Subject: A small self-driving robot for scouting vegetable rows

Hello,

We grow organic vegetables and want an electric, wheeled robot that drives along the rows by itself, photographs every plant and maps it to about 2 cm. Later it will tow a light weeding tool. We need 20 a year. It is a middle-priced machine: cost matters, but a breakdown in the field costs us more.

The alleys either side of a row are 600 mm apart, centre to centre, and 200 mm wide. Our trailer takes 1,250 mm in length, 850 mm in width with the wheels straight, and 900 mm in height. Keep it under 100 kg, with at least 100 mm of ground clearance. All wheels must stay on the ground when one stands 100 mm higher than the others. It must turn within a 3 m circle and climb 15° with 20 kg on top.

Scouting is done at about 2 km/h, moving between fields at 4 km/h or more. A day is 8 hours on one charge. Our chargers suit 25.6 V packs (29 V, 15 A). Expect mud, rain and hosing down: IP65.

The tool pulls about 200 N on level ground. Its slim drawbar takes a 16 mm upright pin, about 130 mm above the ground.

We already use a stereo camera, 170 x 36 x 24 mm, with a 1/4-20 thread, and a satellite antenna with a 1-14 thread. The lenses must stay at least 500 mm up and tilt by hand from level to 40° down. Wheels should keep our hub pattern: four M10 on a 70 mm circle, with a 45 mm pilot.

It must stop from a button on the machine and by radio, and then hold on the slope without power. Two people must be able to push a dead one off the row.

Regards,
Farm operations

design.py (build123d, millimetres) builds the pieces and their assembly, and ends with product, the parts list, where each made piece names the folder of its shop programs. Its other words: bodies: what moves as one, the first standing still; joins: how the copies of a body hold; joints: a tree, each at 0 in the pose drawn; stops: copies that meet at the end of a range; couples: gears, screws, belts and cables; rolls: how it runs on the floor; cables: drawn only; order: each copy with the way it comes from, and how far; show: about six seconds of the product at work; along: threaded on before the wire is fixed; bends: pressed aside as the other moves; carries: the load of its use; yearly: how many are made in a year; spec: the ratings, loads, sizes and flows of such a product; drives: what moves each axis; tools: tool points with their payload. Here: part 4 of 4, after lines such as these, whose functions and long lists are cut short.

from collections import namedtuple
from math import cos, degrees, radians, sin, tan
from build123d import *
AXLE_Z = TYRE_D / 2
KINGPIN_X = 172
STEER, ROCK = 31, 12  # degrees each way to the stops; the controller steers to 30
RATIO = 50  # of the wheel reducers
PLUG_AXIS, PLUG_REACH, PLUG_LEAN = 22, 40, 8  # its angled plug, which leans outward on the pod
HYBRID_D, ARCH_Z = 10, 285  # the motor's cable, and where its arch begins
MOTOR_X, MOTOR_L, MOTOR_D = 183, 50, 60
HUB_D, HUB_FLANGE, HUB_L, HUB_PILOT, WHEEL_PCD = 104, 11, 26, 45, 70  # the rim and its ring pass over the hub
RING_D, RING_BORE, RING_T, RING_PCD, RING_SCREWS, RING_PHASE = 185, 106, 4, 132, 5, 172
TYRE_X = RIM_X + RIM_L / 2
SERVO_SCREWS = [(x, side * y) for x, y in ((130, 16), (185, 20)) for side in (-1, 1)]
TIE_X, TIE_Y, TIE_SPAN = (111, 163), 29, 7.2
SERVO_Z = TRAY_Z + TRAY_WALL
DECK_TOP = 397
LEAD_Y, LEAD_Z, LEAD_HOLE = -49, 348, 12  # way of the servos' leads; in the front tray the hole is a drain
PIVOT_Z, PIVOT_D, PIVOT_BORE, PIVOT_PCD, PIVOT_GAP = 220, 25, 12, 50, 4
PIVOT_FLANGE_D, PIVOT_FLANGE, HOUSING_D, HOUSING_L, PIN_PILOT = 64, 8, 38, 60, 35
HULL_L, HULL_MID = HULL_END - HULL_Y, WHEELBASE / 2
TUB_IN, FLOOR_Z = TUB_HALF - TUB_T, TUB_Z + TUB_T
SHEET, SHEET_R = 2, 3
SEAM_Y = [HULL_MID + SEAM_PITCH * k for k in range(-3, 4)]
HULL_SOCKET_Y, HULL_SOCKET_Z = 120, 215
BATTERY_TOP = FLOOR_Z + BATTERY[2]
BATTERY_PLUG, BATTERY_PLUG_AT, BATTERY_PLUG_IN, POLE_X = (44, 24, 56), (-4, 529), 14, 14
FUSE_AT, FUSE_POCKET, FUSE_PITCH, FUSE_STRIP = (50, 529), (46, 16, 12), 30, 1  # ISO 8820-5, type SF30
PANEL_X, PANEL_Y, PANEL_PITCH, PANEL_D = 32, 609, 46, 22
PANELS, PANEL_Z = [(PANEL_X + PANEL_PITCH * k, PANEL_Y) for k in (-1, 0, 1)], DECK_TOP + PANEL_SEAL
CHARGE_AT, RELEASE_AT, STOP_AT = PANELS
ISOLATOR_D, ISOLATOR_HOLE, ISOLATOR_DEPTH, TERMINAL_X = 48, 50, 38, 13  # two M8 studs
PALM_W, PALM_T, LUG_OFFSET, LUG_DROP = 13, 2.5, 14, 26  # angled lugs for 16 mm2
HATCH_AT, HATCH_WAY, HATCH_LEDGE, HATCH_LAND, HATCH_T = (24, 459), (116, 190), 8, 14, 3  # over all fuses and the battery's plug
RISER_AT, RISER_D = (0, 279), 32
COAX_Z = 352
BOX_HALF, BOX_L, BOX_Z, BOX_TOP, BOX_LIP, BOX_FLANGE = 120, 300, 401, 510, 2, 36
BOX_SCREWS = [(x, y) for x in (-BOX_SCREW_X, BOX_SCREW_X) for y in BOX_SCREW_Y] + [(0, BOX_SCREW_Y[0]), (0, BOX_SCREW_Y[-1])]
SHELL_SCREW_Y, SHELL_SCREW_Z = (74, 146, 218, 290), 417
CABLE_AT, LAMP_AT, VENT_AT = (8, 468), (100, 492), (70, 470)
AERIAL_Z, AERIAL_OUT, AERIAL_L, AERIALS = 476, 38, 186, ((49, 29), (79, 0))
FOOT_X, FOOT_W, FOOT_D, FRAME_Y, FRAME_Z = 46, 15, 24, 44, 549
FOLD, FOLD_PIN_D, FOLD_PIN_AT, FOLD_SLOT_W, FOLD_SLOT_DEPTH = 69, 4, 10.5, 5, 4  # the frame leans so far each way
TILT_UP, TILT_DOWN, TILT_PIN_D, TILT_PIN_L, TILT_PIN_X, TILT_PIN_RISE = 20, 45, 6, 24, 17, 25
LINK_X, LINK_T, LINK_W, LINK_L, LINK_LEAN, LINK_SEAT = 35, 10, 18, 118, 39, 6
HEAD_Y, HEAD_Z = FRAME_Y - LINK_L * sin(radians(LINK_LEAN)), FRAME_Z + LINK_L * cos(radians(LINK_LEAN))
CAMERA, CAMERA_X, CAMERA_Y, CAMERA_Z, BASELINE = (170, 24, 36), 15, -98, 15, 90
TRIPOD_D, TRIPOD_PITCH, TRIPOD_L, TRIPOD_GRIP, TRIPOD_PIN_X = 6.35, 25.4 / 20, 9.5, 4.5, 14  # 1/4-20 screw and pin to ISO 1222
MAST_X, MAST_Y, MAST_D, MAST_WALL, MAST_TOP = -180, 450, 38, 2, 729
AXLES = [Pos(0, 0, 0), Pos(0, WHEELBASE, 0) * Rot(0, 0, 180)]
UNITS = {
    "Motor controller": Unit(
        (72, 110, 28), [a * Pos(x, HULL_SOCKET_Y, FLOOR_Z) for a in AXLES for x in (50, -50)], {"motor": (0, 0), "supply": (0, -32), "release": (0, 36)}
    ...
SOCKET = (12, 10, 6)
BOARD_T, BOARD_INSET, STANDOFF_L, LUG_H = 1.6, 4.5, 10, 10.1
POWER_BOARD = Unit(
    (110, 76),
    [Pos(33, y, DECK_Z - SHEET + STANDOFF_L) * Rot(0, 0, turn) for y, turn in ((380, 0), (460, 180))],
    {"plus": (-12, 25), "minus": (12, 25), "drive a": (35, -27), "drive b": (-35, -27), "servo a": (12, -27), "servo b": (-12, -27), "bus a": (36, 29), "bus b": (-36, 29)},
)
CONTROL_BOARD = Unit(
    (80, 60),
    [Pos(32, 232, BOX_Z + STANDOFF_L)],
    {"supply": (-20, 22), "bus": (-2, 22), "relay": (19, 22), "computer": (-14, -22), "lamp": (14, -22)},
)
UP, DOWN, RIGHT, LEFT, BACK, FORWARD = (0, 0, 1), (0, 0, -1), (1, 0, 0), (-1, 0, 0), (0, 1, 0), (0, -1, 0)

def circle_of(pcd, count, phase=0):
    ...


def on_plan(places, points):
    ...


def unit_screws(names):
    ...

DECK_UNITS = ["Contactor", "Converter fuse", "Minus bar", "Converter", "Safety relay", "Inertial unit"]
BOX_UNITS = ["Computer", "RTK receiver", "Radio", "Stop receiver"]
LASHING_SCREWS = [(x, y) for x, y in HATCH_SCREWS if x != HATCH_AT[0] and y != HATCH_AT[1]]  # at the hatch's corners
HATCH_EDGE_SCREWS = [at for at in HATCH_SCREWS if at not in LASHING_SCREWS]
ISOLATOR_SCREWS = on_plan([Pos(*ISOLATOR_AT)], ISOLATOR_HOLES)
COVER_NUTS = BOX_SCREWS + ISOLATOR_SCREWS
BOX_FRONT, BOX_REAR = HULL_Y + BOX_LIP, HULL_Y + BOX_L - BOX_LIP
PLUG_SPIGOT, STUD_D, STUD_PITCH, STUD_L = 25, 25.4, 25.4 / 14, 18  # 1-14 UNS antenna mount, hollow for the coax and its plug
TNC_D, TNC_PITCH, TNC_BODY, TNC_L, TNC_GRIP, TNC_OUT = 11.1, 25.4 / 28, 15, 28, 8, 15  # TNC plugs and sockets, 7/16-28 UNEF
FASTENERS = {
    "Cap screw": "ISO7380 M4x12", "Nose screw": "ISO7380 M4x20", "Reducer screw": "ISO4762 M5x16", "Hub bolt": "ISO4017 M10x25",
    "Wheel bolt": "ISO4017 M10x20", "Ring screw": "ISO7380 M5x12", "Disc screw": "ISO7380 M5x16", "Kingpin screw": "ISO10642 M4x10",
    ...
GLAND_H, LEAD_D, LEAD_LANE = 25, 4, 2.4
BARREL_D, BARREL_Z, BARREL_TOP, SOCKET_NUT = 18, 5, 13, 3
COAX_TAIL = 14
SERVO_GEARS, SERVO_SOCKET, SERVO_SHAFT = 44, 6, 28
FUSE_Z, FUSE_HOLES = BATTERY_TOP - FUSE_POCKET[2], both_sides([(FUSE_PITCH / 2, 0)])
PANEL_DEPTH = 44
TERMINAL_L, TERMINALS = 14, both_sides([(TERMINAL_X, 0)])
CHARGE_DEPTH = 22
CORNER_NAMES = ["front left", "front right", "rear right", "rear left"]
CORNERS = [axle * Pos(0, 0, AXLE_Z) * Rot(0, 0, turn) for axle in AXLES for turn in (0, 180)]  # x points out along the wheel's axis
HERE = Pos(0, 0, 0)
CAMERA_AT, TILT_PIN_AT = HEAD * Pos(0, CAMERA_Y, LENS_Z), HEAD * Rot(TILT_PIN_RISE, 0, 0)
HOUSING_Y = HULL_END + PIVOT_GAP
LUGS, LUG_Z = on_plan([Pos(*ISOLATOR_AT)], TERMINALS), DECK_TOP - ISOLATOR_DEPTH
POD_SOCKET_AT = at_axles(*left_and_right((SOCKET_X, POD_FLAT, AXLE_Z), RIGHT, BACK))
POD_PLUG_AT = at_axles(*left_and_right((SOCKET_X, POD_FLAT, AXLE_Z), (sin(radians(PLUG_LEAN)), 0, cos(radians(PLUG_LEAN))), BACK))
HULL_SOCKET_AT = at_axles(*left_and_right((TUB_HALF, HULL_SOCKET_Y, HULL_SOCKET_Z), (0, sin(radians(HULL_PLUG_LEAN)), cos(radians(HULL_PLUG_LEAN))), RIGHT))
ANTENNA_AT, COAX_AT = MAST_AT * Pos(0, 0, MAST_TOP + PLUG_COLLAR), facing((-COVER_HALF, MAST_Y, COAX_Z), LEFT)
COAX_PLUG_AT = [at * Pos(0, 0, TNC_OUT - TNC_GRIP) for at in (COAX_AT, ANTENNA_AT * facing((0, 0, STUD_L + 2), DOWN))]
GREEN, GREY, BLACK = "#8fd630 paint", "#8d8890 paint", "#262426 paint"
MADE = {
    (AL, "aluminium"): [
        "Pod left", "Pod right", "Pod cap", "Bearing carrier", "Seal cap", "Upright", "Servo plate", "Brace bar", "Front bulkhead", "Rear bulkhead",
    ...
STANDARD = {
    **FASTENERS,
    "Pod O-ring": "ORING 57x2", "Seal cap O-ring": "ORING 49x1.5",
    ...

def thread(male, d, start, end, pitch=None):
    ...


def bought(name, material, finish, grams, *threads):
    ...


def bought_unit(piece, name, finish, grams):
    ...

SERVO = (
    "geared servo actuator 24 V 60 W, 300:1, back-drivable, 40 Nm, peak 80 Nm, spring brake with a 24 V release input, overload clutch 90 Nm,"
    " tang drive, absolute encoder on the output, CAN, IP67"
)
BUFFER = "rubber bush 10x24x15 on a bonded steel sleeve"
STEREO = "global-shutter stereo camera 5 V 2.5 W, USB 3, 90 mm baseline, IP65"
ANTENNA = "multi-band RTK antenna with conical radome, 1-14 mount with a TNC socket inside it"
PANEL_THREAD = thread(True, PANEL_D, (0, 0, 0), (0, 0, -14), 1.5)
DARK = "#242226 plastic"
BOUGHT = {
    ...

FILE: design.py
    "Coax socket": bought(
        "TNC bulkhead socket M12x1.5 with O-ring, IP67", "brass", "nickel", 18,
        thread(True, 12, (0, 0, 0), (0, 0, -10), 1.5), thread(True, TNC_D, (0, 0, 3), (0, 0, TNC_OUT), TNC_PITCH),
    ),
    "Coax plug": bought("TNC plug for 4 mm coax, IP67", "brass", "nickel", 14, thread(False, TNC_D, (0, 0, 0), (0, 0, TNC_GRIP), TNC_PITCH)),
    "Steering servo": bought(SERVO, "aluminium", "black paint", 1150, *[thread(False, 5, (x - KINGPIN_X, y, 0), (x - KINGPIN_X, y, 10)) for x, y in SERVO_SCREWS]),
    "Servo output": bought(SERVO, "steel", "steel", 150),
    "Cable tie": bought("cable tie 3.6 mm", "PA6", DARK, 0.3) | {"flexible": True},
    "Pivot bush": bought("flanged polymer plain bearing bush 25x28x21", "acetal", "#55565a plastic", 4),
    "Pivot locknut": bought("self-locking shaft nut GUK M20x1", "steel", "zinc steel", 26, thread(False, 20, (0, 0, 0), (0, 0, 9.6), 1)),
    "Buffer": bought(BUFFER, "rubber", "black rubber", 5),
    "Buffer sleeve": bought(BUFFER, "steel", "zinc steel", 8),
    "Tray grommet": bought("rubber grommet 9x12x3", "rubber EPDM", "black rubber", 1),
    "Battery": bought(
        "LiFePO4 battery pack 25.6 V 50 Ah with carrying handle, protection board (BMS, 100 A, 200 A for 10 s), thermistor"
        " and a socket for 120 A with a fused 15 A charging pair that blocks reverse current", "ABS", "#27508f plastic", 13000,
        *[thread(False, 5, *[(x, y - HULL_MID, FUSE_Z - FLOOR_Z - z) for z in (0, 10)]) for x, y in on_plan([Pos(*FUSE_AT)], FUSE_HOLES)],
    ),
    "Battery plug": bought("keyed, latching battery plug with shrouded contacts, two of 120 A for 16 mm2 and two of 15 A", "PA6", "#9a9a9a plastic", 90),
    "Main fuse": bought("bolt-in fuse SF30 100 A 58 V", "copper", "tin", 5),
    "Isolator": bought(
        "battery isolator switch 48 V 100 A, 250 A for 10 s, with two M8 studs and a gasket under its four-hole flange, IP67", "PA6", "red plastic", 190,
        *[thread(True, 8, (x, y, -ISOLATOR_DEPTH), (x, y, -ISOLATOR_DEPTH - TERMINAL_L)) for x, y in TERMINALS],
    ),
    "Cable lug": bought("angled tube cable lug 16 mm2, M8", "copper", "tin", 9),
    "Stop button": bought("emergency stop button, two channels and a third contact, 24 V 3 A, IP67", "PA6", "red plastic", 60, PANEL_THREAD),
    "Charge socket": bought("four-pole charging socket 29 V 15 A with cap, IP67", "PA6", DARK, 30, PANEL_THREAD),
    "Release switch": bought("key switch with three positions and a circuit breaker, 24 V 3 A, IP67", "PA6", DARK, 55, PANEL_THREAD),
    "Panel nut": bought("panel nut M22x1.5", "PA6", DARK, 2, thread(False, PANEL_D, (0, 0, 0), (0, 0, 5), 1.5)),
    "Panel gasket": bought("flat sealing ring 22x30x1.3 with a key notch", "rubber EPDM", "black rubber", 0.5),
    "Aerial nut": bought("panel nut M10x0.75, 12x3", "brass", "nickel", 1.2, thread(False, 10, (0, 0, 0), (0, 0, 3), 0.75)),
    "Aerial gasket": bought("flat sealing ring 10x18x1.3", "rubber EPDM", "black rubber", 0.3),
    "Servo gland": bought("cable gland M16x1.5 with a sealing insert for two 4 mm leads, IP68", "PA6", DARK, 8, thread(True, 16, (0, 0, 0), (0, 0, -8), 1.5)),
    "Vent": bought("membrane vent M12x1.5 with O-ring", "PA6", DARK, 3, thread(True, 12, (0, 0, 0), (0, 0, -10), 1.5)),
    "Riser grommet": bought("rubber grommet 26x32x2", "rubber EPDM", "black rubber", 4),
    "Mast bung": bought("rubber end plug for 38x2 tube, slit to its cable hole", "rubber EPDM", "black rubber", 12),
    "Camera grommet": bought("split sealing grommet with strain relief, for a 6 mm cable in an 18x10 slot", "rubber EPDM", "black rubber", 1),
    "Motor controller": bought_unit("Motor controller", "brushless motor controller 24 V, 15 A, peak 30 A, CAN, encoder input, brake output and release input", "#33363c paint", 280),
    "Contactor": bought_unit("Contactor", "contactor 48 V 100 A, 250 A for 10 s, with precharge and a mirror contact, 12 V 6 W coil", DARK, 350),
    "Converter fuse": bought_unit("Converter fuse", "blade fuse holder with a 5 A 32 V fuse", DARK, 20),
    "Minus bar": bought_unit("Minus bar", "busbar terminal block 150 A", DARK, 90),
    "Converter": bought_unit("Converter", "DC-DC converter 24 V to 12 V 60 W, short-circuit proof", "aluminium", 160),
    "Safety relay": bought_unit("Safety relay", "two-channel safety relay 12 to 24 V with two off-delayed outputs and a feedback loop", "yellow plastic", 170),
    "Inertial unit": bought_unit("Inertial unit", "inertial sensor 5 V, USB", "orange paint", 45),
    "Computer": bought_unit("Computer", "passively cooled vision computer 12 V 15 W", "#33363c paint", 620),
    "RTK receiver": bought_unit("RTK receiver", "RTK satellite receiver 5 V 2 W, USB", "aluminium", 90),
    "Radio": bought_unit("Radio", "data radio 5 V 2 W, USB", "aluminium", 50),
    "Stop receiver": bought_unit("Stop receiver", "wireless stop receiver 12 V, two channels, in a set with its hand-held transmitter", "yellow plastic", 50),
    "Aerial": bought("swivel rod aerial, panel mount M10", "TPE", "#2e2b2e plastic", 45, thread(True, 10, (-AERIAL_OUT, 0, 0), (-AERIAL_OUT - 10, 0, 0), 0.75)),
    "Fold pin": bought("coiled spring pin ISO 8748 4x12, hardened; 4.2 across when free", "stainless steel", "stainless steel", 1),
    "Tilt pin": bought("coiled spring pin ISO 8748 6x24, hardened; 6.3 across when free", "stainless steel", "stainless steel", 4),
    "Friction washer": bought("toothed lock washer 6.2x16x1, hardened, with radial teeth on both faces", "stainless steel", "black zinc steel", 1.2),
    "Hinge shim": bought("hardened shim washer 6.2x12.5x0.5", "stainless steel", "stainless steel", 0.4),
    "Camera screw": bought("button head screw 1/4-20 x 3/8", "stainless steel", "stainless steel", 4, thread(True, TRIPOD_D, (0, 0, 0), (0, 0, -TRIPOD_L), TRIPOD_PITCH)),
    "Stereo camera": bought(STEREO, "aluminium", "#4a4248 paint", 190, thread(False, TRIPOD_D, *[(0, CAMERA[1] / 2, z - CAMERA[2] / 2) for z in (0, 6)], TRIPOD_PITCH)),
    "Lens barrel": bought(STEREO, "aluminium", BLACK, 16),
    "Lens lock ring": bought(STEREO, "aluminium", GREEN, 1.5),
    "Lens glass": bought(STEREO, "glass", "#5d7280 glass", 1),
    "Antenna base": bought(
        ANTENNA, "aluminium", BLACK, 160,
        thread(False, STUD_D, (0, 0, 0), (0, 0, STUD_L + 2), STUD_PITCH), thread(True, TNC_D, (0, 0, STUD_L + 2), (0, 0, STUD_L + 2 - TNC_OUT), TNC_PITCH),
    ),
    "Antenna dome": bought(ANTENNA, "ASA", "white plastic", 70),
}
PIECES = {name: {"folder": name.lower().replace(" ", "_"), "material": material, "finish": finish} for (material, finish), names in MADE.items() for name in names}
PIECES |= {name: {"bought": size} for name, size in STANDARD.items()} | BOUGHT
for name in [*FASTENERS, "Wheel washer", "Disc washer", "Rock stop washer"]:
    PIECES[name] |= {"material": "stainless steel", "finish": "stainless steel"}

# Copies in one corner, where there are several
PER_CORNER = {
    "Cap screw": 4, "Pod O-ring": 2, "Nose screw": 6, "Reducer screw": 6, "Bearing inner ring": 2, "Bearing outer ring": 2, "Ring screw": RING_SCREWS,
    "Disc screw": RING_SCREWS, "Wheel bolt": 4, "Kingpin screw": 4, "Rod end": 2, "Rod end ball": 2, "Rod end stud": 2, "Rod end screw": 2, "Upright dowel": 2,
    "Upright screw": 2, "Plate screw": 2, "Servo screw": 4, "Cable tie": 2, "Fender insert": 2, "Fender screw": 2, "Disc washer": RING_SCREWS, "Wheel washer": 4,
    "Socket screw": 4,
}


def run(piece, last, first=1):
    return [f"{piece}-{n}" for n in range(first, last + 1)]


def of(k, *pieces):
    """The copies of these pieces in corner k."""
    return [name for piece in pieces for name in run(piece, (k + 1) * PER_CORNER.get(piece, 1), k * PER_CORNER.get(piece, 1) + 1)]


def of_axle(a, *pieces):
    return of(2 * a, *pieces) + of(2 * a + 1, *pieces)


def pod(k):
    return f"Pod {'right' if k % 2 else 'left'}-{k // 2 + 1}"


def point(place, *at):
    return [round(v, 2) for v in (place * Pos(*at)).position]


def way_of(place, way):
    return [round(b - a, 4) for a, b in zip(place.position, (place * Pos(*way)).position)]


def put(copies, way=None, travel=40, place=HERE):
    step = {"put": [copies] if isinstance(copies, str) else copies}
    return step | {"from": way_of(place, way), "travel": travel} if way else step


def group(name, *steps):
    return {"group": name, "steps": list(steps)}


def from_both_sides(copies, way=1, travel=25):
    half = len(copies) // 2
    return [put(copies[:half], (way, 0, 0), travel), put(copies[half:], (-way, 0, 0), travel)]


def corner_steps(k):
    """The drive unit with its rod ends and upright."""
    c, to_hull = CORNERS[k], AXLES[k // 2]
    inner, outer, o_rings, eyes, balls = (of(k, piece) for piece in ("Bearing inner ring", "Bearing outer ring", "Pod O-ring", "Rod end", "Rod end ball"))
    return [
        group(  # bearings and sleeve are pressed on while the shaft's head stands on the anvil
            f"shaft {k}", put(of(k, "Wheel shaft")), put([inner[0], outer[0]], RIGHT, 100, c), put(of(k, "Bearing spacer"), RIGHT, 85, c),
            put([inner[1], outer[1]], RIGHT, 60, c), put(of(k, "Seal sleeve"), RIGHT, 45, c),
        ),
        group(
            f"drive {k}", put(of(k, "Bearing carrier")), put(o_rings[1], LEFT, 75, c),
            put(of(k, "Reducer case", "Reducer output", "Motor stator", "Motor rotor", "Brake", "Encoder", "Motor header"), LEFT, 45, c),
            put(of(k, "Reducer screw"), RIGHT, 90, c), put(f"@shaft {k}", RIGHT, 70, c),
        ),
        group(f"seal cap {k}", put(of(k, "Seal cap")), put(of(k, "Shaft seal"), RIGHT, 15, c), put(of(k, "Seal cap O-ring"), LEFT, 10, c)),
        group(f"pod cap {k}", put(of(k, "Pod cap")), put(o_rings[0], RIGHT, 12, c)),
        group(
            f"corner {k}", put(pod(k)), put(of(k, "Drive dowel"), RIGHT, 15, c), put(f"@drive {k}", RIGHT, 220, c),
            put(f"@seal cap {k}", RIGHT, 45, c), put(of(k, "Nose screw"), RIGHT, 30, c), put(of(k, "Hub key"), BACK, 15, c),
            put(of(k, "Hub"), RIGHT, 40, c), put(of(k, "Hub washer"), RIGHT, 10, c), put(of(k, "Hub bolt"), RIGHT, 35, c),
            put(of(k, "Motor socket"), BACK, 25, to_hull), put(of(k, "Socket screw"), BACK, 25, to_hull), put(f"@pod cap {k}", LEFT, 15, c), put(of(k, "Cap screw"), LEFT, 20, c),
            put(of(k, "Kingpin"), UP, 15), put(of(k, "Kingpin screw"), UP, 45), put([eyes[0], balls[0]], UP, 40), put(of(k, "Steering coupling"), UP, 20),
            put(of(k, "Coupling screw"), FORWARD, 15, to_hull), put(of(k, "Kingpin spacer"), DOWN, 15), put([eyes[1], balls[1]], DOWN, 30),
            put(of(k, "Kingpin bolt"), DOWN, 50), put(of(k, "Rod end stud"), LEFT, 35, c), put(of(k, "Upright"), LEFT, 45, c), put(of(k, "Rod end screw"), LEFT, 30, c),
            put(of(k, "Upright dowel"), BACK, 20, to_hull), put(of(k, "Oldham disc"), UP, 15),
        ),
        group(
            f"wheel {k}", put(of(k, "Rim")), put(of(k, "Tyre valve"), RIGHT, 20, c), put(of(k, "Tyre"), LEFT, 130, c), put(of(k, "Bead ring"), LEFT, 15, c),
            put(of(k, "Ring screw"), LEFT, 20, c), put(of(k, "Wheel disc"), RIGHT, 35, c), put(of(k, "Disc washer"), RIGHT, 20, c), put(of(k, "Disc screw"), RIGHT, 25, c),
        ),
    ]


def axle_steps(a, plate):
    at = AXLES[a]
    return [
        group(
            f"tray {a}", put(f"Fender tray-{a + 1}"), *[put(of(k, "Steering servo", "Servo output"), UP, 55) for k in (2 * a, 2 * a + 1)],
            put(of_axle(a, "Servo plate"), DOWN, 20), put(of_axle(a, "Servo screw"), DOWN, 25), put(of_axle(a, "Cable tie")) | {"in_place": "tied"},
        ),
        group(
            f"fender {a}", put(f"Fender middle-{a + 1}"), put(of_axle(a, "Fender insert"), DOWN, 15),
            *[put(of(k, "Fender end"), RIGHT, 20, CORNERS[k]) for k in (2 * a, 2 * a + 1)],
        ),
        group(
            f"axle {a}", put(plate), *[put(f"@corner {k}", FORWARD, 80, at) for k in (2 * a, 2 * a + 1)], put(of_axle(a, "Upright screw"), BACK, 35, at),
            put(f"@tray {a}", UP, 130), put(of_axle(a, "Plate screw"), UP, 110),
        ),
    ]


DECK_FEET, BOX_FEET = len(unit_screws(DECK_UNITS)), len(unit_screws(BOX_UNITS))
TUB_NUTS, BOX_NUTS = run("Tub nut", 2 * len(SEAM_Y)), run("Box nut", 2 * len(SHELL_SCREW_Y))
ORDER = [
    *[step for k in range(4) for step in corner_steps(k)],
    *axle_steps(0, "Front bulkhead-1"),
    *axle_steps(1, "Axle plate-1"),
    group("pivot housing", put("Pivot housing-1"), put("Pivot bush-1", FORWARD, 30), put("Pivot bush-2", BACK, 30)),
    group(
        "rear axle", put("@axle 1"), put("@pivot housing", BACK, 110), put(run("Pivot screw", 8, 5), BACK, 70),
        put("Tow bracket-1", BACK, 90), put(run("Tow screw", 4), BACK, 30), put("Tray grommet-1", UP, 40),
    ),
    group("front axle", put("@axle 0"), put("Bulkhead seal-1", BACK, 10), put("Servo gland-1", BACK, 15)),
    group(
        "rear wall", put("Rear bulkhead-1"), put("Pivot pin-1", FORWARD, 100), put(run("Pivot screw", 4), FORWARD, 25), put("Servo gland-2", FORWARD, 15),
        put("Bulkhead seal-2", FORWARD, 50), *[put([f"Buffer-{n}", f"Buffer sleeve-{n}"], BACK, 20) for n in (1, 2)], put(run("Buffer screw", 2), BACK, 35),
        put("Rock stop washer-1", BACK, 20), put("Rock stop screw-1", BACK, 30),
    ),
    group(
        "deck", put("Deck-1"), *from_both_sides(run("Deck nut", 4), -1, 10), put(run("Standoff", 8), DOWN, 15),
        put([copy for name in DECK_UNITS for copy in run(name, len(UNITS[name].places))], UP, 20),
        put(run("Unit screw", DECK_FEET), DOWN, 15), put(run("Power board", 2), UP, 20), put(run("Board screw", 8), UP, 15),
    ),
    group(
        "cover", put("Hull cover-1"), put(run("Cover nut", len(COVER_NUTS)), DOWN, 10), put("Mast doubler-1", DOWN, 15), put("Hatch gasket-1", UP, 10),
        put(run("Panel gasket", len(PANELS)), UP, 10), put(["Charge socket-1", "Release switch-1", "Stop button-1"], UP, 55), put(run("Panel nut", len(PANELS)), DOWN, 50),
        put("Coax socket-1", LEFT, 20), put("Thin nut-1", RIGHT, 20), put("Riser grommet-1", UP, 15),
    ),
    group(
        "box base", put("Box base-1"), *from_both_sides(BOX_NUTS, travel=20), put(run("Standoff", 12, 9), DOWN, 15),
        put(run("Wall seal", 2), UP, 115), *from_both_sides(run("Shell gasket", 2), travel=10),
        put([f"{name}-1" for name in BOX_UNITS], UP, 120), put(run("Unit screw", DECK_FEET + BOX_FEET, DECK_FEET + 1), DOWN, 15),
        put("Control board-1", UP, 110), put(run("Board screw", 12, 9), UP, 15), put("Camera grommet-1", FORWARD, 15), put("Status lamp-1", BACK, 15),
        put("Vent-1", BACK, 20), put("Thin nut-2", FORWARD, 20),
    ),
    group(
        "camera holder", put("Camera cradle-1"), put("Holder insert-1", DOWN, 15),
        put(["Stereo camera-1", *run("Lens barrel", 2), *run("Lens lock ring", 2), *run("Lens glass", 2)], UP, 45), put("Camera screw-1", DOWN, 25),
    ),
    group(
        "head", put("Head platform-1"), put("Head axle-1", RIGHT, 80), put("Tilt pin-1", BACK, 30, TILT_PIN_AT), put("Clamp washer-1", BACK, 10),
        put("Clamp screw-1", BACK, 30), put("Clamp washer-2", FORWARD, 12), put("Clamp nut-1", FORWARD, 15), put("@camera holder", UP, 15),
        put("Holder screw-1", DOWN, 30), put("Camera strap-1", UP, 15), put(run("Strap screw", 2), UP, 60), put(run("Strap nut", 2), DOWN, 40),
    ),
    *[
        group(
            f"frame side {n}", put(f"Frame link-{n}"), put(f"Fold pin-{n}", outward, 20), put(f"Friction washer-{n}", outward, 10), put(f"Frame foot-{n}", outward, 15),
            put(f"Hinge shim-{n}", inward, 15), put(f"Hinge screw-{n}", inward, 30),
        )
        for n, outward, inward in ((1, RIGHT, LEFT), (2, LEFT, RIGHT))
    ],
    group(
        "box shell", put("Box shell-1"), put("Frame doubler-1", DOWN, 15), put(run("Aerial gasket", 2), RIGHT, 10), put(run("Aerial", 2), RIGHT, 20), put(run("Aerial nut", 2), LEFT, 15),
        put("@frame side 1", UP, 20), put("@frame side 2", UP, 20), put(run("Foot screw", 2), DOWN, 25), put("@head", UP, 40), *from_both_sides(run("Link screw", 2)),
    ),
    group("dome", put(["Antenna base-1", "Antenna dome-1"]), put("Coax plug-2", DOWN, 25)),
    group("antenna", put("Mast-1"), put("Mast plug-1", UP, 35), put("@dome", UP, 45), put("Mast bung-1", DOWN, 20)),
    group("isolator", put("Isolator-1"), put(run("Cable lug", 2), DOWN, 25), put(run("Terminal nut", 2), DOWN, 30)),
    *[group(f"battery bar {n}", put(f"Battery bar-{n}"), put(f"Battery pad-{n}", DOWN, 10)) for n in (1, 2)],
    put("Tub-1"),
    put("Battery cradle-1", UP, 200), put(run("Cradle washer", 4), DOWN, 10), put(run("Cradle screw", 4), DOWN, 20),
    *from_both_sides(TUB_NUTS),
    *[put(of(k, "Hull socket"), RIGHT, 25, c) for k, c in enumerate(CORNERS)],
    *from_both_sides(run("Gland nut", 4), -1),
    put(run("Motor controller", 4), UP, 200), put(run("Controller washer", 16), DOWN, 10), put(run("Controller screw", 16), DOWN, 20),
    put("@front axle", UP, 220), put("@rear wall", UP, 220),
    *from_both_sides(run("Tub screw", 12), travel=14), put(run("Tub screw", 16, 13), DOWN, 20),
    put("@rear axle", BACK, 100), put("Thrust washer-1", BACK, 20), put("Pivot locknut-1", BACK, 20),
    put("@fender 0", UP, 120), put("@fender 1", UP, 120),
    *[put(of_axle(a, "Fender screw")) | {"path": [[0, 0, -14], way_of(at, (0, -120, 0))]} for a, at in enumerate(AXLES)],
    *[step for a, at in enumerate(AXLES) for step in (put(f"Brace bar-{a + 1}", FORWARD, 30, at), put(of_axle(a, "Bar screw"), FORWARD, 40, at))],
    put("Battery-1", UP, 200), put(run("Battery rod", 4), UP, 190), put("@battery bar 1", UP, 60), put("@battery bar 2", UP, 60),
    put(run("Battery nut", 4), UP, 40), put("@deck", UP, 70),
    *from_both_sides(run("Deck washer", 4), travel=10), *from_both_sides(run("Deck screw", 4)),
    *from_both_sides(run("Hull gasket", 2), travel=10), put("@cover", UP, 130),
    put(run("Cover screw", 6, 5), UP, 20), *from_both_sides(run("Cover screw", 4)), *from_both_sides(run("Seam screw", len(TUB_NUTS))),
    put("@isolator", UP, 80), put(run("Isolator screw", len(ISOLATOR_SCREWS)), UP, 40),
    put("Main fuse-1", UP, 160), put(run("Fuse screw", 2), UP, 160), put("Battery plug-1", UP, 160),
    put("Hatch-1", UP, 20), put(run("Hatch screw", len(HATCH_EDGE_SCREWS)), UP, 20),
    put(run("Lashing eye", len(LASHING_SCREWS)), UP, 30), put(run("Lashing screw", len(LASHING_SCREWS)), UP, 40),
    put("Box gasket-1", UP, 20), put(run("Box spacer", len(BOX_SCREWS)), UP, 10), put("@box base", UP, 20), put(run("Box screw", len(BOX_SCREWS)), UP, 120),
    put("@box shell", UP, 120), *from_both_sides(run("Shell screw", len(BOX_NUTS))),
    put("Mast foot-1", UP, 20), put(run("Mast screw", 4), UP, 40), put("@antenna", UP, 35), put("Mast clamp screw-1", FORWARD, 55), put("Coax plug-1", LEFT, 15),
    *[put(name, UP, 15, at) for name, at in zip(run("Motor plug", 8), POD_SOCKET_AT + HULL_SOCKET_AT)],
    *[step for k, c in enumerate(CORNERS) for step in (put(f"@wheel {k}", RIGHT, 180, c), put(of(k, "Wheel washer"), RIGHT, 25, c), put(of(k, "Wheel bolt"), RIGHT, 35, c))],
]

BODIES = {
    "hull": ["Tub-1"],
    "rear axle": [
        "Axle plate-1", "Pivot housing-1", *run("Pivot bush", 2), *run("Pivot screw", 8, 5), "Tow bracket-1", *run("Tow screw", 4),
        "Fender tray-2", "Fender middle-2", "Brace bar-2", "Tray grommet-1",
        *of_axle(1, "Upright", "Upright dowel", "Upright screw", "Rod end", "Rod end stud", "Rod end screw", "Servo plate", "Plate screw", "Steering servo", "Servo screw"),
        *of_axle(1, "Cable tie", "Fender end", "Fender insert", "Fender screw", "Bar screw"),
    ],
    "frame": [*run("Frame link", 2), *run("Fold pin", 2), *run("Link screw", 2), "Head axle-1", "Tilt pin-1"],
    "head": [
        "Head platform-1", "Clamp screw-1", "Clamp nut-1", *run("Clamp washer", 2), "Camera cradle-1", "Holder insert-1", "Holder screw-1", "Camera strap-1", *run("Strap nut", 2),
        *run("Strap screw", 2), "Stereo camera-1", "Camera screw-1", *run("Lens barrel", 2), *run("Lens lock ring", 2), *run("Lens glass", 2),
    ],
}
JOINTS = [
    {"name": "axle rock", "type": "hinge", "on": "hull", "moves": "rear axle", "at": [0, HOUSING_Y + HOUSING_L / 2, PIVOT_Z], "axis": BACK, "range": [-ROCK, ROCK]},
    {"name": "frame fold", "type": "hinge", "on": "hull", "moves": "frame", "at": [0, FRAME_Y, FRAME_Z], "axis": RIGHT, "range": [-FOLD - LINK_LEAN, FOLD - LINK_LEAN], "holds_by": ["Friction washer-1", "Frame link-1"]},
    {"name": "head tilt", "type": "hinge", "on": "frame", "moves": "head", "at": [0, HEAD_Y, HEAD_Z], "axis": RIGHT, "range": [-TILT_UP, TILT_DOWN], "holds_by": ["Head platform-1", "Head axle-1"]},
]
STOPPED_BY = {
    "axle rock": [["Rock stop screw-1", "Axle plate-1"]] * 2, "frame fold": [["Fold pin-1", "Frame foot-1"]] * 2, "head tilt": [["Tilt pin-1", "Head platform-1"]] * 2,
}
JOINS = [
    ["Mast plug-1", "Mast-1", "glue"], ["Mast-1", "Mast foot-1", "clamp"], ["Status lamp-1", "Box base-1", "glue"],
    ["Mast doubler-1", "Hull cover-1", "glue"], ["Frame doubler-1", "Box shell-1", "glue"],
    ["Pivot pin-1", "Rear bulkhead-1", "glue"],  # flange sealant; the screws carry the load
    ["Holder insert-1", "Camera cradle-1", "press"],  # knurled and set hot, like the fender's inserts
    ["Tilt pin-1", "Head axle-1", "press"], *[[f"Fold pin-{n}", f"Frame link-{n}", "press"] for n in (1, 2)], ["Hatch gasket-1", "Mast doubler-1", "glue"],
    ["Battery plug-1", "Battery-1", "snap"],
    *[[f"{strip}-{n}", host, "glue"] for n in (1, 2) for strip, host in (("Battery pad", f"Battery bar-{n}"), ("Hull gasket", "Tub-1"), ("Shell gasket", "Box base-1"))],
    *[[nut, host, "crimp"] for nuts, host in ((TUB_NUTS, "Tub-1"), (BOX_NUTS, "Box base-1")) for nut in nuts],
    ["Bulkhead seal-1", "Front bulkhead-1", "glue"], ["Bulkhead seal-2", "Rear bulkhead-1", "glue"], *[[seal, "Box base-1", "glue"] for seal in run("Wall seal", 2)],
    *[[name, host, "press"] for names, host in (
        (run("Pivot bush", 2), "Pivot housing-1"), (run("Deck nut", 4) + run("Standoff", 8), "Deck-1"), (run("Cover nut", len(COVER_NUTS)), "Hull cover-1"),
        (run("Standoff", 12, 9), "Box base-1"), (["Mast bung-1"], "Mast-1"),
    ) for name in names],
]
DRIVES, COUPLES = [], []
for k, (name, c) in enumerate(zip(CORNER_NAMES, CORNERS)):
    BODIES[f"{name} pod"] = [pod(k)] + of(
        k, "Pod cap", "Cap screw", "Pod O-ring", "Bearing carrier", "Seal cap", "Seal cap O-ring", "Shaft seal", "Nose screw", "Motor stator", "Brake", "Encoder",
        "Motor header", "Reducer case", "Reducer screw", "Drive dowel", "Motor socket", "Socket screw", "Motor plug", "Bearing outer ring", "Kingpin", "Kingpin screw",
        "Kingpin spacer", "Kingpin bolt", "Rod end ball", "Steering coupling", "Coupling screw", "Oldham disc", "Servo output",
    )
    BODIES[f"{name} wheel"] = of(
        k, "Wheel shaft", "Reducer output", "Bearing inner ring", "Bearing spacer", "Seal sleeve", "Hub key", "Hub", "Hub washer", "Hub bolt", "Rim", "Tyre",
        "Bead ring", "Ring screw", "Wheel disc", "Disc washer", "Disc screw", "Wheel washer", "Wheel bolt", "Tyre valve",
    )
    BODIES[f"{name} rotor"] = of(k, "Motor rotor")
    JOINTS += [
        {"name": f"{name} steer", "type": "hinge", "on": "rear axle" if k > 1 else "hull", "moves": f"{name} pod", "at": point(c, KINGPIN_X, 0, 0), "axis": UP, "range": [-STEER, STEER]},
        {"name": f"{name} wheel", "type": "hinge", "on": f"{name} pod", "moves": f"{name} wheel", "at": point(c, TYRE_X, 0, 0), "axis": RIGHT},
        {"name": f"{name} rotor", "type": "hinge", "on": f"{name} pod", "moves": f"{name} rotor", "at": point(c, MOTOR_X + MOTOR_L / 2, 0, 0), "axis": RIGHT},
    ]
    DRIVES += [
        {"joint": f"{name} wheel", "by": of(k, "Motor stator", "Motor rotor"), "rated": 27, "peak": 50, "speed": 360, "brake": True},
        {"joint": f"{name} steer", "by": of(k, "Steering servo", "Servo output"), "rated": 40, "peak": 80, "speed": 60, "brake": True},
    ]
    STOPPED_BY[f"{name} steer"] = [of(k, "Oldham disc", "Servo plate")] * 2
    COUPLES.append({"follows": f"{name} rotor", "drive": f"{name} wheel", "ratio": RATIO, "between": of(k, "Motor rotor", "Reducer output"), "unit": True})
    JOINS += [[part, host, "press"] for parts, host in (
        (of(k, "Bearing inner ring", "Seal sleeve"), f"Wheel shaft-{k + 1}"), (of(k, "Shaft seal"), f"Seal cap-{k + 1}"), (of(k, "Tyre"), f"Rim-{k + 1}"),
        (of(k, "Fender insert"), f"Fender middle-{k // 2 + 1}"),  # knurled and set hot
    ) for part in parts]
    JOINS.append([*of(k, "Oldham disc", "Steering coupling"), "rests"])  # loose on the dogs, and shut in by the servo
    JOINS.append([f"Fender end-{k + 1}", f"Fender middle-{k // 2 + 1}", "glue"])
    JOINS += [[tie, f"Fender tray-{k // 2 + 1}", "tie"] for tie in of(k, "Cable tie")]


def cable(d, colour, corners, body="hull", place=HERE):
    """A cable along straight legs, bent at each corner to 3.4 diameters."""
    corners = [(place * Pos(*corner)).position for corner in corners]
    ways = [(b - a).normalized() for a, b in zip(corners, corners[1:])]
    stations = [(corners[0], ways[0])]
    for corner, before, after in zip(corners[1:], ways, ways[1:]):
        setback = 3.4 * d * tan(radians(before.get_angle(after)) / 2)
        stations += [(corner - before * setback, before), (corner + after * setback, after)]
    stations.append((corners[-1], ways[-1]))
    return {"d": d, "finish": f"{colour} rubber", "through": [station(body, at, way) for at, way in stations]}


def station(body, at, way, place=HERE):
    return [body, point(place, *at), way_of(place, Vector(way).normalized())]


def joined(*cables):
    return cables[0] | {"through": [at for part in cables for at in part["through"]]}

def socket(name, which, copy=0):
    if name in UNITS:
        return point(UNITS[name].places[copy], *UNITS[name].sockets[which], UNITS[name].size[2] + SOCKET[2])
    board = POWER_BOARD if name == "Power board" else CONTROL_BOARD
    return point(board.places[copy], *board.sockets[which], BOARD_T + LUG_H * (which in ("plus", "minus")))


def arch(start, end, z, *via):
    """Up from one socket, across at a height, and down to another."""
    return [start, (*start[:2], z), *[(*at, z) for at in via], (*end[:2], z), end]


RISER_WAYS = [(RISER_AT[0] + x, RISER_AT[1] + y) for x, y in circle_of(15, 6)]


def riser(start, end, k, below, above):
    """From the deck, up through the grommet into the box."""
    return [start, (*start[:2], below), (*RISER_WAYS[k], below), (*RISER_WAYS[k], above), (*end[:2], above), end]


def motor_cable(k):
    """Both plugs point up and lean apart, and the cable stands between them as an arch that bends as the pod steers."""
    pod_body, ends = f"{CORNER_NAMES[k]} pod", (POD_PLUG_AT[k], HULL_SOCKET_AT[k])
    rising = [station(pod_body, (x, 0, PLUG_AXIS), RIGHT, ends[0]) for x in (PLUG_REACH, ARCH_Z - AXLE_Z)]
    falling = [station("hull", (x, 0, PLUG_AXIS), LEFT, ends[1]) for x in (ARCH_Z - HULL_SOCKET_Z, PLUG_REACH)]
    start, end = Vector(rising[1][1]), Vector(falling[0][1])
    crown = station("hull", (start + end) / 2 + Vector(UP) * (end - start).length / 2, end - start)
    return {"d": HYBRID_D, "finish": "black rubber", "through": [*rising, crown, *falling]}


def corner_cables(k):
    """The rear leads go round the battery's plug and fuse."""
    a, side = k // 2, 1 - 2 * (k % 2)
    at, letter, axle_body = AXLES[a], "ab"[k % 2], "rear axle" if a else "hull"
    motor = socket("Motor controller", "motor", k)
    pigtail = cable(HYBRID_D, "black", [point(HULL_SOCKET_AT[k], 0, 0, SOCKET_NUT), (*motor[:2], HULL_SOCKET_Z), motor])
    feed = point(at.inverse(), *socket("Power board", f"servo {letter}", a))
    lane, lead_z, plug_x, way_z = side * LEAD_LANE, SERVO_Z + 2.2, side * (KINGPIN_X + SERVO_SOCKET), PIVOT_Z if a else LEAD_Z
    detour = [(lane - 82, 205 - 2 * lane, LEAD_Z), (lane - 82, 134 + lane, LEAD_Z), (lane, HULL_SOCKET_Y + lane, LEAD_Z), (lane, HULL_SOCKET_Y + lane, way_z)]
    servo = joined(
        cable(LEAD_D, "grey", [feed, (*feed[:2], LEAD_Z), *(detour if a else [(lane, HULL_SOCKET_Y, LEAD_Z)]), (lane, 60, way_z)], "hull", at),
        cable(LEAD_D, "grey", [
            (lane, -30, way_z), *[(lane, LEAD_Y, way_z)] * a, (lane, LEAD_Y, LEAD_Z), (side * 36, LEAD_Y, LEAD_Z), (side * 36, -TIE_Y, lead_z), (plug_x, -TIE_Y, lead_z),
            (plug_x, -TIE_Y, LEAD_Z), (plug_x, 0, LEAD_Z), (plug_x, 0, SERVO_Z + SERVO_GEARS + SOCKET[2]),
        ], axle_body, at),
    )
    via = {2: [(-45, 512)], 3: [(90, 535)]}.get(k, [])
    supply = cable(8, "red", arch(socket("Power board", f"drive {letter}", a), socket("Motor controller", "supply", k), 330, *via))
    return [motor_cable(k), pigtail, servo, supply]


# Supply rails
#   25.6 V, 54 A rated and 106 A at the peak of all drives together: battery (200 A for 10 s), 100 A fuse, battery plug, isolator, two contactors
#     in series and both power boards, all in 16 mm2; the minus bar is the return.
#   Drive outputs, 10 A rated, limited to 20 A and fused at 25 A: power board to motor controller, 2.5 mm2 with CAN. Each controller feeds one motor,
#     its brake, Hall sensors and encoder through a socket in the tub, a plug-in hybrid cable (3 x 1.5 mm2 and 12 x 0.14) and the pod's flanged
#     socket, which plugs onto the gearmotor's header. There is no loose lead in the pod.
#   Servo outputs, 3 A rated, 6 A peak and fused at 7.5 A: power board to steering servo, 0.5 mm2 with CAN and a pair for the brake's release;
#     the rear leads run through the pivot pin.
#   Charging, 29 V 15 A: the socket's first pair to the battery plug's small pair, 2 x 2.5 mm2. The pack blocks reverse current, so the socket is dead.
#   Brake release, 24 V 2 A from outside, for a rover whose battery is flat or cut off: the socket's second pair, third contact of the stop button
#     and key switch with its breaker, 2 x 0.5 mm2. The key's first position frees the four steering brakes, through the power boards, so that the
#     wheels can be set by hand; its second holds them so, and frees the four wheel brakes through the controllers' release inputs.
#   12 V, 4 A: converter, fed through its own fuse ahead of the contactors, to the control board; from there to computer, status lamp
#     and safety relay, which feeds the stop receiver and the contactors' coils.
#   5 V from the computer's USB: camera, inertial unit, RTK receiver (which feeds the antenna by its coax) and radio.
#   Stop: mushroom button and wireless receiver open the safety relay; the controllers ramp down, each of the relay's two outputs drops its own
#     contactor, and the brakes of wheels and steering close. Either contactor alone cuts all eight drives. Their mirror contacts lie in series
#     in the relay's feedback loop, so that one which has welded bars the next start.
# All fuses and the battery plug lie straight under the hatch; with the plug pulled, nothing outside the pack is live. The isolator's leads have
# loops that let it be lifted out and wired above the cover. The other leads to the cover and to the box's shell have service loops too;
# those through the riser unplug in the box.
SWITCH_Z, MAIN_D = PANEL_Z - PANEL_DEPTH, 8
CONTACTOR_IN, MINUS_IN, ANTENNA_IN = socket("Contactor", "in"), socket("Minus bar", "battery"), socket("RTK receiver", "antenna")
BUTTON_IN, CAMERA_IN, LAMP_OUT = socket("Safety relay", "button"), socket("Computer", "camera"), socket("Control board", "lamp")
RELEASE_IN = [socket("Motor controller", "release", k) for k in range(4)]
ISOLATOR_OUT, ISOLATOR_IN = ((x, y - LUG_OFFSET, LUG_Z - LUG_DROP) for x, y in LUGS)
RELEASE_WHEELS, RELEASE_FEED, STOP_OUT, STOP_FEED = ((x + side * 4.5, y, SWITCH_Z) for x, y in (RELEASE_AT, STOP_AT) for side in (-1, 1))
RELEASE_STEERING, STOP_CHANNELS = ((x, y - 5, SWITCH_Z) for x, y in (RELEASE_AT, STOP_AT))
CHARGE_OUT, CHARGE_SPARE = ((CHARGE_AT[0] + x, PANEL_Y, PANEL_Z - CHARGE_DEPTH) for x in (-3, 4))
PLUS_OUT, CHARGE_IN, MINUS_OUT = ((BATTERY_PLUG_AT[0] + k * POLE_X, BATTERY_PLUG_AT[1], BATTERY_TOP - BATTERY_PLUG_IN + BATTERY_PLUG[2]) for k in (-1, 0, 1))
CABLES = [
    *[one for k in range(4) for one in corner_cables(k)],
    cable(MAIN_D, "red", [PLUS_OUT, (*PLUS_OUT[:2], 350), (-84, 538, 350), (-84, 538, 260), (*ISOLATOR_IN[:2], 260), ISOLATOR_IN]),
    cable(MAIN_D, "red", [ISOLATOR_OUT, (*ISOLATOR_OUT[:2], 260), (-68, 518, 260), (-68, 518, 378), (-94, 410, 378), (*CONTACTOR_IN[:2], 378), CONTACTOR_IN]),
    cable(MAIN_D, "black", arch(MINUS_OUT, MINUS_IN, 364)),
    cable(8, "red", arch(CHARGE_OUT, CHARGE_IN, 345)),
    cable(MAIN_D, "red", arch(socket("Contactor", "out"), socket("Contactor", "in", 1), 376)),
    *[cable(MAIN_D, "red", arch(socket("Contactor", "out", 1), socket("Power board", "plus", a), z)) for a, z in enumerate((374, 382))],
    cable(MAIN_D, "black", arch(socket("Minus bar", "front"), socket("Power board", "minus", 0), 350)),
    cable(MAIN_D, "black", arch(socket("Minus bar", "rear"), socket("Power board", "minus", 1), 350)),
    cable(3, "red", arch(CONTACTOR_IN, socket("Converter fuse", "in"), 357, (-66, 392))),
    cable(3, "red", arch(socket("Converter fuse", "out"), socket("Converter", "plus"), 346, (-30, 290))),
    cable(3, "black", arch(socket("Minus bar", "converter"), socket("Converter", "minus"), 340, (-21, 425), (-21, 262))),
    cable(3, "yellow", arch(socket("Safety relay", "coil a"), socket("Contactor", "coil"), 358)),
    cable(3, "yellow", arch(socket("Safety relay", "coil b"), socket("Contactor", "coil", 1), 362, (-88, 285), (-88, 352))),
    cable(3, "white", arch(socket("Safety relay", "mirrors"), socket("Contactor", "mirror"), 358)),
    cable(3, "white", arch(socket("Contactor", "mirror"), socket("Contactor", "mirror", 1), 362, (-42, 344))),
    cable(4, "yellow", [STOP_CHANNELS, (*STOP_CHANNELS[:2], 260), (98, 556, 260), (98, 556, 372), (98, BUTTON_IN[1], 372), (*BUTTON_IN[:2], 372), BUTTON_IN]),
    cable(3, "blue", arch(CHARGE_SPARE, STOP_FEED, 325, (35, 628))),
    cable(3, "blue", arch(STOP_OUT, RELEASE_FEED, 342)),
    cable(3, "blue", arch(RELEASE_WHEELS, RELEASE_IN[3], 182)),
    *[cable(3, "blue", arch(RELEASE_IN[k], RELEASE_IN[k - 1], 175, *via)) for k, via in ((3, []), (2, [(-101, 530), (-101, 170)]), (1, []))],
    cable(3, "blue", arch(RELEASE_STEERING, socket("Power board", "bus b", 1), 340, (90, 555), (90, 455))),
    cable(3, "purple", arch(socket("Power board", "bus b", 0), socket("Power board", "bus a", 1), 322)),
    cable(4, "red", riser(socket("Converter", "out"), socket("Control board", "supply"), 1, 358, 440)),
    cable(3, "purple", riser(socket("Power board", "bus a", 0), socket("Control board", "bus"), 0, 364, 448)),
    cable(3, "yellow", riser(socket("Safety relay", "board"), socket("Control board", "relay"), 2, 360, 456)),
    cable(3, "yellow", riser(socket("Safety relay", "radio"), socket("Stop receiver", "data"), 4, 368, 466)),
    cable(3, "grey", riser(socket("Inertial unit", "data"), socket("Computer", "inertial"), 5, 338, 474)),
    cable(4, "black", [point(COAX_PLUG_AT[1], 0, 0, TNC_L), (MAST_X, MAST_Y, COAX_Z), point(COAX_PLUG_AT[0], 0, 0, TNC_L)]),
    cable(4, "black", [
        point(COAX_AT, 0, 0, -COAX_TAIL), (-77, MAST_Y, COAX_Z), (-98, 400, COAX_Z), (-98, 290, COAX_Z),
        (*RISER_WAYS[3], COAX_Z), (*RISER_WAYS[3], 450), (*ANTENNA_IN[:2], 450), ANTENNA_IN,
    ]),
    cable(4, "grey", arch(socket("Control board", "computer"), socket("Computer", "board"), 462)),
    cable(3, "grey", arch(socket("RTK receiver", "data"), socket("Computer", "receiver"), 460)),
    cable(3, "grey", arch(socket("Radio", "data"), socket("Computer", "radio"), 460)),
    cable(2, "green", [LAMP_OUT, (*LAMP_OUT[:2], 432), (LAMP_AT[0], LAMP_OUT[1], 432), (LAMP_AT[0], LAMP_OUT[1], LAMP_AT[1]), (LAMP_AT[0], BOX_FRONT + SHEET + 5, LAMP_AT[1])]),
    *[
        cable(2.5, "black", [(BOX_HALF - 10, y, AERIAL_Z), *[(*at, AERIAL_Z) for at in (*loop, socket(unit, "aerial")[:2])], socket(unit, "aerial")])
        for (y, _), unit, loop in zip(AERIALS, ("Radio", "Stop receiver"), ([(-70, AERIALS[0][0]), (-70, 78)], [(92, AERIALS[1][0]), (92, 112), (-70, 112), (-70, 140)]))
    ],
    joined(
        {"d": 6, "finish": "black rubber", "through": [
            station("head", (131, 14, -9), (0.9, 1, 0), CAMERA_AT), station("head", (142, -76, 658), (-0.3, 1, -0.25)), station("frame", (68, 7, 632), (-0.75, 0.45, -0.45)),
            station("frame", (24, 16, 584), (-0.3, -0.1, -1)), station("hull", (14, 6, 512), (-0.1, 0, -1)),
        ]},
        cable(6, "black", [(CABLE_AT[0], BOX_FRONT - 6, CABLE_AT[1]), (*CAMERA_IN[:2], CABLE_AT[1]), CAMERA_IN]),
    ),
]


def steering(angle):
    return {f"{name} steer": angle if k < 2 else -angle for k, name in enumerate(CORNER_NAMES)}


product = {
    "name": "Earth Rover field scouting robot",
    "yearly": 20,
    "pieces": PIECES,
    "bodies": BODIES,
    "joins": JOINS,
    "joints": JOINTS,
    "stops": [
        {"joint": joint["name"], "at": end, "between": pair}
        for joint in JOINTS if joint["name"] in STOPPED_BY for end, pair in zip(joint["range"], STOPPED_BY[joint["name"]])
    ],
    "bends": [[buffer, "Axle plate-1"] for buffer in run("Buffer", 2)],
    "couples": COUPLES,
    "drives": DRIVES,
    "rolls": {"along": FORWARD, "wheels": [[f"{name} wheel", f"Tyre-{k + 1}"] for k, name in enumerate(CORNER_NAMES)]},
    "tools": [{"on": "Hatch-1", "at": [*HATCH_AT, DECK_TOP + HATCH_T], "payload_kg": 20}],
    "carries": [{"on": ["Hull cover-1"], "newtons": 200}],
    "cables": CABLES,
    "order": ORDER,
    "show": [
        {"move": {"head tilt": 35, "frame fold": -10}, "seconds": 0.8},
        {"move": {"roll": 700}, "seconds": 1.5},
        {"move": {"axle rock": 6}, "seconds": 0.4},
        {"move": {"axle rock": 0}, "seconds": 0.4},
        {"move": steering(25), "seconds": 0.7},
        {"move": steering(-25), "seconds": 1.3},
        {"move": steering(0) | {"head tilt": 0, "frame fold": 0}, "seconds": 0.7},
        {"move": {"roll": 0}, "seconds": 1.2},
    ],
    "spec": {"grams": 81500, "volts": 25.6, "ip": 65, "run_hours": 8, "mates": [["Hub-1", f"PCD {WHEEL_PCD}"]]},
}
